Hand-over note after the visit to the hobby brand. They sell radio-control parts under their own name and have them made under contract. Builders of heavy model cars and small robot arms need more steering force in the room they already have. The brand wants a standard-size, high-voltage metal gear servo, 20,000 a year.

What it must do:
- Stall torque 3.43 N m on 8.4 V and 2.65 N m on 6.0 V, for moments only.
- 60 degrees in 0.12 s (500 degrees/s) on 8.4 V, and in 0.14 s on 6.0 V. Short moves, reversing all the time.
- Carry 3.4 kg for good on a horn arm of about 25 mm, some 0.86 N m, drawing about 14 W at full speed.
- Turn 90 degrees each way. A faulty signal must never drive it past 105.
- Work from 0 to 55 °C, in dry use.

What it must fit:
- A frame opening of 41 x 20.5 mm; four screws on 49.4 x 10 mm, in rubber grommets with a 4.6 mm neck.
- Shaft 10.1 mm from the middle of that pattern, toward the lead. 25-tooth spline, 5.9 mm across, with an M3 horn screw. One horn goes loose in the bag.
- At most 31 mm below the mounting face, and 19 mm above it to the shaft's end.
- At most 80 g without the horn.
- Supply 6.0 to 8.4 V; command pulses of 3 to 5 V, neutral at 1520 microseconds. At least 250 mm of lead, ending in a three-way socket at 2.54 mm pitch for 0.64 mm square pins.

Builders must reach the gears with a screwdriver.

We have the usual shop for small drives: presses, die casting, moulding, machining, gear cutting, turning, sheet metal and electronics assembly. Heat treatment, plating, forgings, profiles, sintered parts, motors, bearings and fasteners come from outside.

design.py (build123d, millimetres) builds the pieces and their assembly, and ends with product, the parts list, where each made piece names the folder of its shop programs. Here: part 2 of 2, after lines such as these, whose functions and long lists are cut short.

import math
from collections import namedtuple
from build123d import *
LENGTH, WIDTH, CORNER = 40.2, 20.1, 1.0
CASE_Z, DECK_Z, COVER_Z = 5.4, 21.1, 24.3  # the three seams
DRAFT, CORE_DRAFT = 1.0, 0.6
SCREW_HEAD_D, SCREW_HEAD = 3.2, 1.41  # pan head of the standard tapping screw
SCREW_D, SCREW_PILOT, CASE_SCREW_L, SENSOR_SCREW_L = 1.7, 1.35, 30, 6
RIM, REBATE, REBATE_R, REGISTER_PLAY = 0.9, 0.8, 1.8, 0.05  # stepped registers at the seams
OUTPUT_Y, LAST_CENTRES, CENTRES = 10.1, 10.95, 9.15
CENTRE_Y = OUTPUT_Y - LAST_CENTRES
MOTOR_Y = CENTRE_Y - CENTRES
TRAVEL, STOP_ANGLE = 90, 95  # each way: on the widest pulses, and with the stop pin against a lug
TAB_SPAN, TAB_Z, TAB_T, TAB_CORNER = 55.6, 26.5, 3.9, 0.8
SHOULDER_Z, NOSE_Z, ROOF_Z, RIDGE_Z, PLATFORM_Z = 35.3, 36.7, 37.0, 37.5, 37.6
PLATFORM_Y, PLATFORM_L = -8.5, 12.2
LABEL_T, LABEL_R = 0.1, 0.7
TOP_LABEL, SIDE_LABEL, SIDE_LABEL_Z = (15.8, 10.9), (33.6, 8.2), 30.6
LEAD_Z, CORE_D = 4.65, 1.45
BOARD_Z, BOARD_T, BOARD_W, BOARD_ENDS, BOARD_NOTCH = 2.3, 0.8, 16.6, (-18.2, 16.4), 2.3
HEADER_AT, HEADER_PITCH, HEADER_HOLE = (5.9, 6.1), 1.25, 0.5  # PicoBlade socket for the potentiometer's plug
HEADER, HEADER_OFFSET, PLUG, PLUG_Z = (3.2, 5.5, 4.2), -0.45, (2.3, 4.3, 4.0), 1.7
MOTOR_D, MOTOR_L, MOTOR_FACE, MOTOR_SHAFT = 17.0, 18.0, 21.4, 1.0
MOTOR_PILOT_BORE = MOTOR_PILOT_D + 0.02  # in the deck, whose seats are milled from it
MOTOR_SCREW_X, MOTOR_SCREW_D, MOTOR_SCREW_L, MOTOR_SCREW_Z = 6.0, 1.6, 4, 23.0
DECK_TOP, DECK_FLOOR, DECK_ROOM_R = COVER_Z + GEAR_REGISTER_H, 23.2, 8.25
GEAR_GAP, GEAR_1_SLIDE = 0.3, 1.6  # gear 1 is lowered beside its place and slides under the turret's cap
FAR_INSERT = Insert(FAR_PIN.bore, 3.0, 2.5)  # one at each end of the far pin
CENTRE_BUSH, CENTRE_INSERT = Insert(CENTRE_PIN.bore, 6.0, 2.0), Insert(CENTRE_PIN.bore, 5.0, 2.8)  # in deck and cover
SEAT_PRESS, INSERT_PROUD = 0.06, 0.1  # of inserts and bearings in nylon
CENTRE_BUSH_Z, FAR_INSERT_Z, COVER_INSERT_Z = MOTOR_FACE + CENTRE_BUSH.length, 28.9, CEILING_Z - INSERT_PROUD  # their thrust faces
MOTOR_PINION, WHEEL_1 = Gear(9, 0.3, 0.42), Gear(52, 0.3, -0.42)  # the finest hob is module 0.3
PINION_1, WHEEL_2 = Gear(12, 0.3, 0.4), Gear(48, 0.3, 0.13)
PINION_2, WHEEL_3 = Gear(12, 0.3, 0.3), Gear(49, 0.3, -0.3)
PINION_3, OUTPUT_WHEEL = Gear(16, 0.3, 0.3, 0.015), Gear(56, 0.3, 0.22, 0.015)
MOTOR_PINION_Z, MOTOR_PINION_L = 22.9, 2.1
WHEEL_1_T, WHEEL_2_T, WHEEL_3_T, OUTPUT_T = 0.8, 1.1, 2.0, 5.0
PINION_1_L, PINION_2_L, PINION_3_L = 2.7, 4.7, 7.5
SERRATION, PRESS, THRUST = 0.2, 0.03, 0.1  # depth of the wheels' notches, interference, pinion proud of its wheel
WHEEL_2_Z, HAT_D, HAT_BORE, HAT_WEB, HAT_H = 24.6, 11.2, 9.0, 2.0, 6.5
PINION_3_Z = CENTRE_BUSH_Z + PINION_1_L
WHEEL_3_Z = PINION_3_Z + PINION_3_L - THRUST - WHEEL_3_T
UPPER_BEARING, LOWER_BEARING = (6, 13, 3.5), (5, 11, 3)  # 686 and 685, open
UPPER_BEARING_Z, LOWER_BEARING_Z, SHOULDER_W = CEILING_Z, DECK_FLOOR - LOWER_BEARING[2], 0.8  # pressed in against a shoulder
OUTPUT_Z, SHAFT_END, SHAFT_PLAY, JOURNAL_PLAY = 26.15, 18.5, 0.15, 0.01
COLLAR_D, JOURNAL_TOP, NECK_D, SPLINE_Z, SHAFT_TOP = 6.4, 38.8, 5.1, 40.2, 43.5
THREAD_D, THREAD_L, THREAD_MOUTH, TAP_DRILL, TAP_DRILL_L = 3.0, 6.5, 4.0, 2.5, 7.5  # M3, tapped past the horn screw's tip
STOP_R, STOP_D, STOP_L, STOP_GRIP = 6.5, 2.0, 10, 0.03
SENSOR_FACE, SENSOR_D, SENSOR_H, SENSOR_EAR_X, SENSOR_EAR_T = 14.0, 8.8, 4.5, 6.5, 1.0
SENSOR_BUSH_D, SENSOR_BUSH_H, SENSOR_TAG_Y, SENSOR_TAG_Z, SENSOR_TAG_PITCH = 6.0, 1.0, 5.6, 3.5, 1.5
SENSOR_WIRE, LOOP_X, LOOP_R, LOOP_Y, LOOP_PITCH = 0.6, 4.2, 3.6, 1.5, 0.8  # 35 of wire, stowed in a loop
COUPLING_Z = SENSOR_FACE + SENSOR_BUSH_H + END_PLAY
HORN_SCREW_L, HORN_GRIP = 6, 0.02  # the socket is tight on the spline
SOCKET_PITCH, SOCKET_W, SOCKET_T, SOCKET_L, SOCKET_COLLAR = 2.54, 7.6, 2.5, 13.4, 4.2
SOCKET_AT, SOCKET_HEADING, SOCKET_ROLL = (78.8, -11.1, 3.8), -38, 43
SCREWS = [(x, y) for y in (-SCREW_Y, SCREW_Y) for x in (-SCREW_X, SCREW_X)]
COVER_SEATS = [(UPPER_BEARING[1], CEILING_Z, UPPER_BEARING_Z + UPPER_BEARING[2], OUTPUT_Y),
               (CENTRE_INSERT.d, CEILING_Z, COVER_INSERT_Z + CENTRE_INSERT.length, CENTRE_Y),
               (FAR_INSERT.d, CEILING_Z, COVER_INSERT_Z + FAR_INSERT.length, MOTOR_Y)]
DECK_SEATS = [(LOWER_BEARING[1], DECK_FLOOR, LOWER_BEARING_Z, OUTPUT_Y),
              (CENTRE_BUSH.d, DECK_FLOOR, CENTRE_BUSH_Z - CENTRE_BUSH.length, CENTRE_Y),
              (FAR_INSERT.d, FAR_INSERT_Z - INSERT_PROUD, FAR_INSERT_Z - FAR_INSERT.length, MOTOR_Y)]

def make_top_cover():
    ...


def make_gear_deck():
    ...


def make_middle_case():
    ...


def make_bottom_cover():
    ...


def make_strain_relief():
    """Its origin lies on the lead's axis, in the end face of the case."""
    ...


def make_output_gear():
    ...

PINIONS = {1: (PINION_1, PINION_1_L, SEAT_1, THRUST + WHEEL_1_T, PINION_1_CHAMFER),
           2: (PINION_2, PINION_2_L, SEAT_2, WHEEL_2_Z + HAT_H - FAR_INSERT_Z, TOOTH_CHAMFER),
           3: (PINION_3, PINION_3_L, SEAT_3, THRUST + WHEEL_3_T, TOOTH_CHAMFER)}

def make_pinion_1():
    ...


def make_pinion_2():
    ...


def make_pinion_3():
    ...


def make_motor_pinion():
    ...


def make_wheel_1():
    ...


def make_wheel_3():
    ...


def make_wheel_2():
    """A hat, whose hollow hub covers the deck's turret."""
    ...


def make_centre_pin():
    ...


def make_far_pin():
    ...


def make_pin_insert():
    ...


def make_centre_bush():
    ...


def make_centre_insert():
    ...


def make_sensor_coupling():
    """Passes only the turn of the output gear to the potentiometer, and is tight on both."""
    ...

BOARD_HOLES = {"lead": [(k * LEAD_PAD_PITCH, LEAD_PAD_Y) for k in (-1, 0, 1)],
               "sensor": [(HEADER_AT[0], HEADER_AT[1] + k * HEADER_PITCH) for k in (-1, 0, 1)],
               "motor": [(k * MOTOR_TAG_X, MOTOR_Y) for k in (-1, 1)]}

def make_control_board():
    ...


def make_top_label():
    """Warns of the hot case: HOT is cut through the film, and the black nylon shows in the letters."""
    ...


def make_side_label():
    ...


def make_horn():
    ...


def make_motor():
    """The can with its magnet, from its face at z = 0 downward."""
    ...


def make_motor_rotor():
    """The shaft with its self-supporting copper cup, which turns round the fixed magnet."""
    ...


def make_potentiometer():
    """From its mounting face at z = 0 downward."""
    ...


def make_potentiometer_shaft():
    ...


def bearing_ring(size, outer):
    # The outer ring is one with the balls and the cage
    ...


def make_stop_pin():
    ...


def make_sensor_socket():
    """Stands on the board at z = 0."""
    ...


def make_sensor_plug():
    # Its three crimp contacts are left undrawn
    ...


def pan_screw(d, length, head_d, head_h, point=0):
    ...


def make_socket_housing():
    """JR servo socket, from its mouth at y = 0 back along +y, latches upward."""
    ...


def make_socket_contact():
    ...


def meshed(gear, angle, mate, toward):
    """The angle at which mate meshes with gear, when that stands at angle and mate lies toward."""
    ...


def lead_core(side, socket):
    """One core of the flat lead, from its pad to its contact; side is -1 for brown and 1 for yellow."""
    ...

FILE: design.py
def sensor_wire(side):
    """From the potentiometer's tag, in a loop up and across the case, down into the plug."""
    tag_x, tag_y, z = side * SENSOR_TAG_PITCH, OUTPUT_Y - SENSOR_TAG_Y, SCREW_HEAD + SENSOR_FACE - SENSOR_TAG_Z
    lane, (plug_x, plug_y) = LOOP_Y - side * LOOP_PITCH, BOARD_HOLES["sensor"][1 - side]
    plug_z, middle, top = SCREW_HEAD + BOARD_Z + BOARD_T + PLUG_Z + PLUG[2], z + LOOP_R, z + 2 * LOOP_R
    way = [((tag_x, tag_y, z), (0, -1, 0)), ((tag_x - (tag_y - lane), lane, z), (-1, 0, 0)), ((-LOOP_X, lane, z), (-1, 0, 0)),
           ((-LOOP_X - LOOP_R, lane, middle), (0, 0, 1)), ((-LOOP_X, lane, top), (1, 0, 0)),
           ((plug_x - LOOP_R, (lane + plug_y) / 2, top), (0.8, 0.6, 0)), ((plug_x, plug_y, middle), (0, 0, -1)), ((plug_x, plug_y, plug_z), (0, 0, -1))]
    return [["case", list(point), list(direction)] for point, direction in way]


def on_axis(y, z, angle=0, x=0):
    """A place in the servo, which stands on its screw heads."""
    return Pos(x, y, SCREW_HEAD + z) * Rot(0, 0, angle)


if __name__ == "__main__":
    turn_3 = meshed(OUTPUT_WHEEL, 0, PINION_3, -90)
    turn_2 = meshed(WHEEL_3, turn_3, PINION_2, -90)
    turn_1 = meshed(WHEEL_2, turn_2, PINION_1, 90)
    turn_motor = meshed(WHEEL_1, turn_1, MOTOR_PINION, -90)
    stack, flipped = on_axis(0, 0), Rot(180, 0, 0)
    socket = Pos(SOCKET_AT) * Rot(0, 0, SOCKET_HEADING) * Rot(0, SOCKET_ROLL, 0)
    side_x = WIDTH / 2 - (SIDE_LABEL_Z - TAB_Z) * math.tan(math.radians(DRAFT))
    insert, side_label, contact = make_pin_insert(), make_side_label(), make_socket_contact()
    case_screw = pan_screw(SCREW_D, CASE_SCREW_L, SCREW_HEAD_D, SCREW_HEAD, point=0.8 * SCREW_D)
    sensor_screw = pan_screw(SCREW_D, SENSOR_SCREW_L, SCREW_HEAD_D, SCREW_HEAD, point=0.8 * SCREW_D)
    motor_screw = pan_screw(MOTOR_SCREW_D, MOTOR_SCREW_L, 3.2, 1.3)
    header = on_axis(HEADER_AT[1], BOARD_Z + BOARD_T, x=HEADER_AT[0])

    assembly = Compound(children=[
        stack * make_gear_deck(),  # Gear deck-1
        stack * make_top_cover(),  # Top cover-1
        stack * make_middle_case(),  # Middle case-1
        stack * make_bottom_cover(),  # Bottom cover-1
        *[on_axis(y, 0, x=x) * flipped * case_screw for x, y in SCREWS],  # Case screw
        *[on_axis(MOTOR_Y, z) * insert for z in (FAR_INSERT_Z - FAR_INSERT.length, COVER_INSERT_Z)],  # Pin insert
        on_axis(CENTRE_Y, CENTRE_BUSH_Z - CENTRE_BUSH.length) * make_centre_bush(),  # Centre bush-1
        on_axis(CENTRE_Y, COVER_INSERT_Z) * make_centre_insert(),  # Centre insert-1
        on_axis(CENTRE_Y, CENTRE_BUSH_Z - CENTRE_BUSH.length) * make_centre_pin(),  # Centre pin-1
        on_axis(MOTOR_Y, FAR_INSERT_Z - FAR_INSERT.length) * make_far_pin(),  # Far pin-1
        on_axis(MOTOR_Y, MOTOR_FACE) * make_motor(),  # Motor-1
        on_axis(MOTOR_Y, MOTOR_FACE) * make_motor_rotor(),  # Motor rotor-1
        on_axis(MOTOR_Y, MOTOR_PINION_Z, turn_motor) * make_motor_pinion(),  # Motor pinion-1
        *[on_axis(MOTOR_Y, MOTOR_SCREW_Z, x=side * MOTOR_SCREW_X) * motor_screw for side in (-1, 1)],  # Motor screw, thread lock
        on_axis(CENTRE_Y, CENTRE_BUSH_Z, turn_1) * make_pinion_1(),  # Pinion 1-1
        on_axis(CENTRE_Y, CENTRE_BUSH_Z + THRUST, turn_1) * make_wheel_1(),  # Wheel 1-1
        on_axis(MOTOR_Y, FAR_INSERT_Z, turn_2) * make_pinion_2(),  # Pinion 2-1
        on_axis(MOTOR_Y, WHEEL_2_Z, turn_2) * make_wheel_2(),  # Wheel 2-1
        on_axis(CENTRE_Y, PINION_3_Z + PINION_3_L, turn_3) * flipped * make_pinion_3(),  # Pinion 3-1
        on_axis(CENTRE_Y, WHEEL_3_Z, turn_3) * make_wheel_3(),  # Wheel 3-1
        on_axis(OUTPUT_Y, OUTPUT_Z) * make_output_gear(),  # Output gear-1
        on_axis(OUTPUT_Y + STOP_R, OUTPUT_Z + (OUTPUT_T - STOP_L) / 2) * make_stop_pin(),  # Stop pin-1
        on_axis(OUTPUT_Y, UPPER_BEARING_Z) * bearing_ring(UPPER_BEARING, True),  # Upper bearing outer ring-1
        on_axis(OUTPUT_Y, UPPER_BEARING_Z) * bearing_ring(UPPER_BEARING, False),  # Upper bearing inner ring-1
        on_axis(OUTPUT_Y, LOWER_BEARING_Z) * bearing_ring(LOWER_BEARING, True),  # Lower bearing outer ring-1
        on_axis(OUTPUT_Y, LOWER_BEARING_Z) * bearing_ring(LOWER_BEARING, False),  # Lower bearing inner ring-1
        on_axis(OUTPUT_Y, COUPLING_Z) * make_sensor_coupling(),  # Sensor coupling-1
        on_axis(OUTPUT_Y, SENSOR_FACE) * make_potentiometer(),  # Potentiometer-1
        on_axis(OUTPUT_Y, SENSOR_FACE) * make_potentiometer_shaft(),  # Potentiometer shaft-1
        *[on_axis(OUTPUT_Y, SENSOR_FACE - SENSOR_EAR_T, x=side * SENSOR_EAR_X) * flipped * sensor_screw for side in (-1, 1)],  # Sensor screw
        on_axis(0, BOARD_Z) * make_control_board(),  # Control board-1
        header * make_sensor_socket(),  # Sensor socket-1
        header * Pos(0, 0, PLUG_Z) * make_sensor_plug(),  # Sensor plug-1
        on_axis(LENGTH / 2, LEAD_Z) * make_strain_relief(),  # Strain relief-1
        socket * make_socket_housing(),  # Socket housing-1
        *[socket * Pos(k * SOCKET_PITCH, 0, 0) * contact for k in (-1, 0, 1)],  # Socket contact
        on_axis(PLATFORM_Y, PLATFORM_Z - LABEL_T) * make_top_label(),  # Top label-1
        *[Rot(0, 0, turn) * on_axis(0, SIDE_LABEL_Z, x=side_x) * Rot(0, 90 - DRAFT, 0) * Rot(0, 0, 90) * side_label for turn in (0, 180)],  # Side label
        Pos(26.5, 22, 0) * Rot(0, 0, 78) * make_horn(),  # Horn-1
        Pos(14, 32, 2.4) * flipped * pan_screw(THREAD_D, HORN_SCREW_L, 5.6, 2.4),  # Horn screw-1
    ])

    def made(folder, material, finish, **more):
        return {"folder": folder, "material": material, "finish": finish, **more}

    def put(*copies, way=1, travel=25):
        return {"put": list(copies), "from": [0, 0, way], "travel": travel}

    def copies(name, *numbers):
        return [f"{name}-{n}" for n in numbers]

    def hinge(name, body, y, z, **more):
        return {"name": name, "type": "hinge", "on": "case", "moves": body, "at": [0, y, SCREW_HEAD + z], "axis": [0, 0, 1], **more}

    NYLON, GEAR_STEEL, BLACK = "PA6-GF30", "case-hardening steel 16MnCr5", "#2c2c2e plastic"
    MOTOR = "coreless DC motor 1718, 8.4 V, 34000 rpm, stall 18.7 mNm at 8 A, knurled shaft"
    SENSOR = "servo potentiometer 5k, 220 degrees, flatted shaft, 35 mm leads"
    SENSOR_LINK = "PicoBlade 3-way connector 1.25 mm, keyed socket and plug"
    UPPER, LOWER = "open ball bearing 686 6x13x3.5", "open ball bearing 685 5x11x3"  # static ratings 440 and 280 N
    SOCKET = "servo lead socket, JR 3-way plug 2.54 mm with crimp contacts"

    product = {
        "name": "Standard-size high-voltage metal gear servo",
        "yearly": 20000,
        "pieces": {
            "Top cover": made("top_cover", NYLON, BLACK),
            "Gear deck": made("gear_deck", NYLON, BLACK),
            "Middle case": made("middle_case", "aluminium 6063-T6", "black anodised"),  # its grooves are bare metal
            "Bottom cover": made("bottom_cover", NYLON, BLACK),
            "Output gear": made("output_gear", GEAR_STEEL, "nickel"),
            "Pinion 1": made("pinion_1", GEAR_STEEL, "steel"),
            "Pinion 2": made("pinion_2", GEAR_STEEL, "steel"),
            "Pinion 3": made("pinion_3", GEAR_STEEL, "steel"),
            "Wheel 1": made("wheel_1", "free-cutting steel 11SMnPb30", "steel"),
            "Wheel 2": made("wheel_2", "steel C45", "steel"),
            "Wheel 3": made("wheel_3", "alloy steel 42CrMo4", "brass"),  # plated: solid brass teeth would yield at half of stall
            "Motor pinion": made("motor_pinion", "brass C360", "brass"),
            "Centre pin": made("centre_pin", "bearing steel 100Cr6", "steel"),
            "Far pin": made("far_pin", "bearing steel 100Cr6", "steel"),
            "Pin insert": made("pin_insert", "brass C360", "brass"),
            "Centre bush": made("centre_bush", "brass C360", "brass"),
            "Centre insert": made("centre_insert", "brass C360", "brass"),
            "Sensor coupling": made("sensor_coupling", "acetal (POM)", "white plastic"),
            "Control board": made("control_board", "FR4", "green plastic"),
            "Strain relief": made("strain_relief", "rubber NBR", "black rubber"),
            "Top label": made("top_label", "PET", "#e6c9a0 plastic"),
            "Side label": made("side_label", "PET", "#252527 plastic"),
            "Horn": made("horn", NYLON, BLACK),
            "Motor": {"bought": MOTOR, "material": "steel", "finish": "zinc steel", "grams": 17.5,
                      "threads": [{"male": False, "d": MOTOR_SCREW_D, "pitch": 0.35, "from": [x, 0, 0], "to": [x, 0, -3]} for x in (-MOTOR_SCREW_X, MOTOR_SCREW_X)]},
            "Motor rotor": {"bought": MOTOR, "material": "copper", "finish": "copper", "grams": 2.5},
            "Potentiometer": {"bought": SENSOR, "material": "PBT-GF30", "finish": "#28508c plastic", "grams": 0.9},
            "Potentiometer shaft": {"bought": SENSOR, "material": "brass", "finish": "brass", "grams": 0.3},
            "Sensor socket": {"bought": SENSOR_LINK, "material": "PA6", "finish": "white plastic", "grams": 0.08},
            "Sensor plug": {"bought": SENSOR_LINK, "material": "PA6", "finish": "white plastic", "grams": 0.05},
            "Upper bearing outer ring": {"bought": UPPER, "material": "steel", "finish": "steel", "grams": 1.4},
            "Upper bearing inner ring": {"bought": UPPER, "material": "steel", "finish": "steel", "grams": 0.5},
            "Lower bearing outer ring": {"bought": LOWER, "material": "steel", "finish": "steel", "grams": 0.9},
            "Lower bearing inner ring": {"bought": LOWER, "material": "steel", "finish": "steel", "grams": 0.3},
            "Stop pin": {"bought": f"ISO 8743 centre-grooved pin 2x{STOP_L}, hardened and tempered to 48 HRC", "material": "alloy steel 42CrMo4", "finish": "steel"},
            "Case screw": {"bought": f"TAPPING {SCREW_D}x{CASE_SCREW_L}", "finish": "blackened steel"},
            "Sensor screw": {"bought": f"TAPPING {SCREW_D}x{SENSOR_SCREW_L}"},
            "Motor screw, thread lock": {"bought": f"ISO7045 M1.6x{MOTOR_SCREW_L}"},
            "Horn screw": {"bought": f"ISO7045 M3x{HORN_SCREW_L}"},
            "Socket housing": {"bought": SOCKET, "material": "PA6", "finish": "black plastic", "grams": 0.2},
            "Socket contact": {"bought": SOCKET, "material": "phosphor bronze", "finish": "brass", "grams": 0.07},
        },
        "bodies": {
            "case": ["Gear deck-1"],
            "output": ["Output gear-1", "Stop pin-1", "Upper bearing inner ring-1", "Lower bearing inner ring-1", "Sensor coupling-1", "Potentiometer shaft-1"],
            "gear 3": ["Pinion 3-1", "Wheel 3-1"],
            "gear 2": ["Pinion 2-1", "Wheel 2-1"],
            "gear 1": ["Pinion 1-1", "Wheel 1-1"],
            "rotor": ["Motor rotor-1", "Motor pinion-1"],
        },
        "joins": [
            *[[f"Wheel {n}-1", f"Pinion {n}-1", "press"] for n in PINIONS],
            ["Motor pinion-1", "Motor rotor-1", "press"],
            *[[copy, "Gear deck-1", "press"] for copy in ("Pin insert-1", "Centre bush-1", "Lower bearing outer ring-1")],
            *[[copy, "Top cover-1", "press"] for copy in ("Pin insert-2", "Centre insert-1", "Upper bearing outer ring-1")],
            ["Stop pin-1", "Output gear-1", "press"],
            ["Sensor coupling-1", "Potentiometer shaft-1", "press"],
            *[["Control board-1", copy, "solder"] for copy in ("Motor-1", "Sensor socket-1")],
            *[[copy, "Top cover-1", "glue"] for copy in ("Top label-1", *copies("Side label", 1, 2))],
        ],
        "joints": [
            hinge("output", "output", OUTPUT_Y, UPPER_BEARING_Z, range=[-TRAVEL, TRAVEL]),
            hinge("gear 3", "gear 3", CENTRE_Y, WHEEL_3_Z),
            hinge("gear 2", "gear 2", MOTOR_Y, WHEEL_3_Z),
            hinge("gear 1", "gear 1", CENTRE_Y, WHEEL_2_Z),
            hinge("rotor", "rotor", MOTOR_Y, MOTOR_FACE),
        ],
        "couples": [
            {"follows": "gear 3", "drive": "output", "ratio": -OUTPUT_WHEEL.teeth / PINION_3.teeth, "between": ["Pinion 3-1", "Output gear-1"]},
            {"follows": "gear 2", "drive": "gear 3", "ratio": -WHEEL_3.teeth / PINION_2.teeth, "between": ["Pinion 2-1", "Wheel 3-1"]},
            {"follows": "gear 1", "drive": "gear 2", "ratio": -WHEEL_2.teeth / PINION_1.teeth, "between": ["Pinion 1-1", "Wheel 2-1"]},
            {"follows": "rotor", "drive": "gear 1", "ratio": -WHEEL_1.teeth / MOTOR_PINION.teeth, "between": ["Motor pinion-1", "Wheel 1-1"]},
        ],
        # 330 to 1. The motor is wound for 60 degrees in 0.14 s and 2.65 N m on 6.0 V; on more, the controller holds it to 0.12 s
        # and to 6.8 A, which gives 3.43 N m through greased gears (66%). A quarter of stall is lasting, at 1.7 A and 3 W in the winding.
        # Stall is for moments only: the controller reads the shunt and the thermistor, and cuts the current back after 0.6 s or when hot.
        # It holds a resting arm on no more than the load asks: 1.1 A at 0.86 N m.
        "drives": [{"joint": "output", "by": ["Motor-1", "Motor rotor-1"], "rated": 0.86, "peak": 3.43, "speed": 500, "brake": False}],
        "tools": [{"on": "Output gear-1", "at": [0, OUTPUT_Y, SCREW_HEAD + SHAFT_TOP], "payload_kg": 3.4}],
        # Rails: VBAT, 6.0 to 8.4 V from the host over the red and brown cores, 6.8 A at stall; 3.3 V, 10 mA, from the board's regulator.
        # Motor: MOSFET bridge Q1 to Q4 on VBAT, four gates driven apart with dead time, over a shunt; by its two tags in the board.
        # Whenever the controller cuts the drive, the two lower MOSFETs short the motor. This works only while VBAT is on.
        # Potentiometer: 3.3 V and the controller's ADC, by three wires and a keyed plug.
        # Command: 3 to 5 V pulses on the yellow core, to the controller's timer. No brake or stop button: the host cuts VBAT.
        "cables": [
            *[{"d": CORE_D, "finish": finish, "through": lead_core(side, socket)}
              for side, finish in ((-1, "#9a6a58 plastic"), (0, "#e2452c plastic"), (1, "#f4bb30 plastic"))],
            *[{"d": SENSOR_WIRE, "finish": finish, "through": sensor_wire(side)}
              for side, finish in ((-1, "red plastic"), (0, "white plastic"), (1, "black plastic"))],
        ],
        "order": [
            {"put": ["Gear deck-1"]},
            put("Pin insert-1", "Centre bush-1"),
            put("Lower bearing outer ring-1", "Lower bearing inner ring-1"),
            {"group": "gear 1", "steps": [{"put": ["Pinion 1-1"]}, put("Wheel 1-1", way=-1, travel=8)]},
            {"put": ["@gear 1"], "path": [[0, GEAR_1_SLIDE, 0], [0, 0, 15]]},
            put("Centre pin-1"),
            {"group": "sensor", "steps": [{"put": ["Potentiometer-1", "Potentiometer shaft-1"]}, put("Sensor coupling-1", travel=8)]},
            put("@sensor", way=-1),
            put(*copies("Sensor screw", 1, 2), way=-1),
            {"group": "motor", "steps": [{"put": ["Motor-1", "Motor rotor-1"]}, put("Motor pinion-1", travel=8)]},
            put("@motor", way=-1),
            put(*copies("Motor screw, thread lock", 1, 2)),
            {"group": "output", "steps": [{"put": ["Output gear-1"]}, put("Stop pin-1")]},
            put("@output"),
            put("Far pin-1"),
            {"group": "gear 2", "steps": [{"put": ["Wheel 2-1"]}, put("Pinion 2-1", travel=8)]},
            put("@gear 2"),
            {"group": "gear 3", "steps": [{"put": ["Pinion 3-1"]}, put("Wheel 3-1", travel=8)]},
            put("@gear 3"),
            {"group": "cover", "steps": [{"put": ["Top cover-1"]}, put("Pin insert-2", "Centre insert-1", way=-1),
                                         put("Upper bearing outer ring-1", "Upper bearing inner ring-1", way=-1)]},
            # The gears are greased first
            put("@cover"),
            # The motor's can is smeared with heat-conducting paste first
            put("Middle case-1", way=-1),
            # The potentiometer's plug hangs 25 below the case on its wires, and is pushed into the board there
            {"group": "board", "steps": [{"put": ["Control board-1"]}, put("Sensor socket-1", "Sensor plug-1", travel=10)]},
            # The board comes with socket and strain relief already on the lead
            put("@board", way=-1),
            put("Strain relief-1", way=-1),
            put("Bottom cover-1", way=-1),
            put(*copies("Case screw", 1, 2, 3, 4), way=-1, travel=35),
            put("Top label-1", travel=15),
            {"put": ["Side label-1"], "from": [1, 0, 0], "travel": 10},
            {"put": ["Side label-2"], "from": [-1, 0, 0], "travel": 10},
            {"put": ["Socket housing-1", *copies("Socket contact", 1, 2, 3)], "from": [0, 0, 1], "travel": 20},
            put("Horn-1", "Horn screw-1"),
        ],
        "beside": ["Horn-1", "Horn screw-1"],
        "show": [{"move": {"output": angle}, "seconds": seconds}
                 for angle, seconds in ((45, 0.8), (-45, 1.0), (TRAVEL, 1.4), (-TRAVEL, 1.8), (0, 1.0))],
        # The gears' centres: seats and register are milled in one set-up, the deck's from the motor's pilot bore,
        # and each wheel is hobbed on an arbor in its hole
        "tolerances": {
            **{name: {"datums": [[WIDTH / 2 - RIM / 2, 0, COVER_Z], [(seats[0][0] - SEAT_PRESS) / 2, OUTPUT_Y, (seats[0][1] + seats[0][2]) / 2]],
                      "features": [{"at": [0, y, (mouth + floor) / 2], "d": d - SEAT_PRESS, "position": 0.03} for d, mouth, floor, y in seats[1:]] + pilots}
               for name, seats, pilots in (
                   ("Gear deck", DECK_SEATS, [{"at": [0, MOTOR_Y, (MOTOR_FACE + DECK_FLOOR) / 2], "d": MOTOR_PILOT_BORE, "position": 0.05}]),
                   ("Top cover", COVER_SEATS, []))},
            **{f"Wheel {n}": {"general": "ISO 2768-fH", "features": [{"at": [0, 0, z], "d": PINIONS[n][2] - PRESS, "position": 0.04}]}
               for n, z in ((1, WHEEL_1_T / 2), (2, HAT_H - HAT_WEB / 2), (3, WHEEL_3_T / 2))},
        },
        "spec": {"grams": 67, "volts": 8.4, "watts": 14, "celsius": [0, 55], "mates": [["Output gear-1", "M3"]],
                 "loads": [{"joint": "output", "newton_metres": 3.43}]},
    }
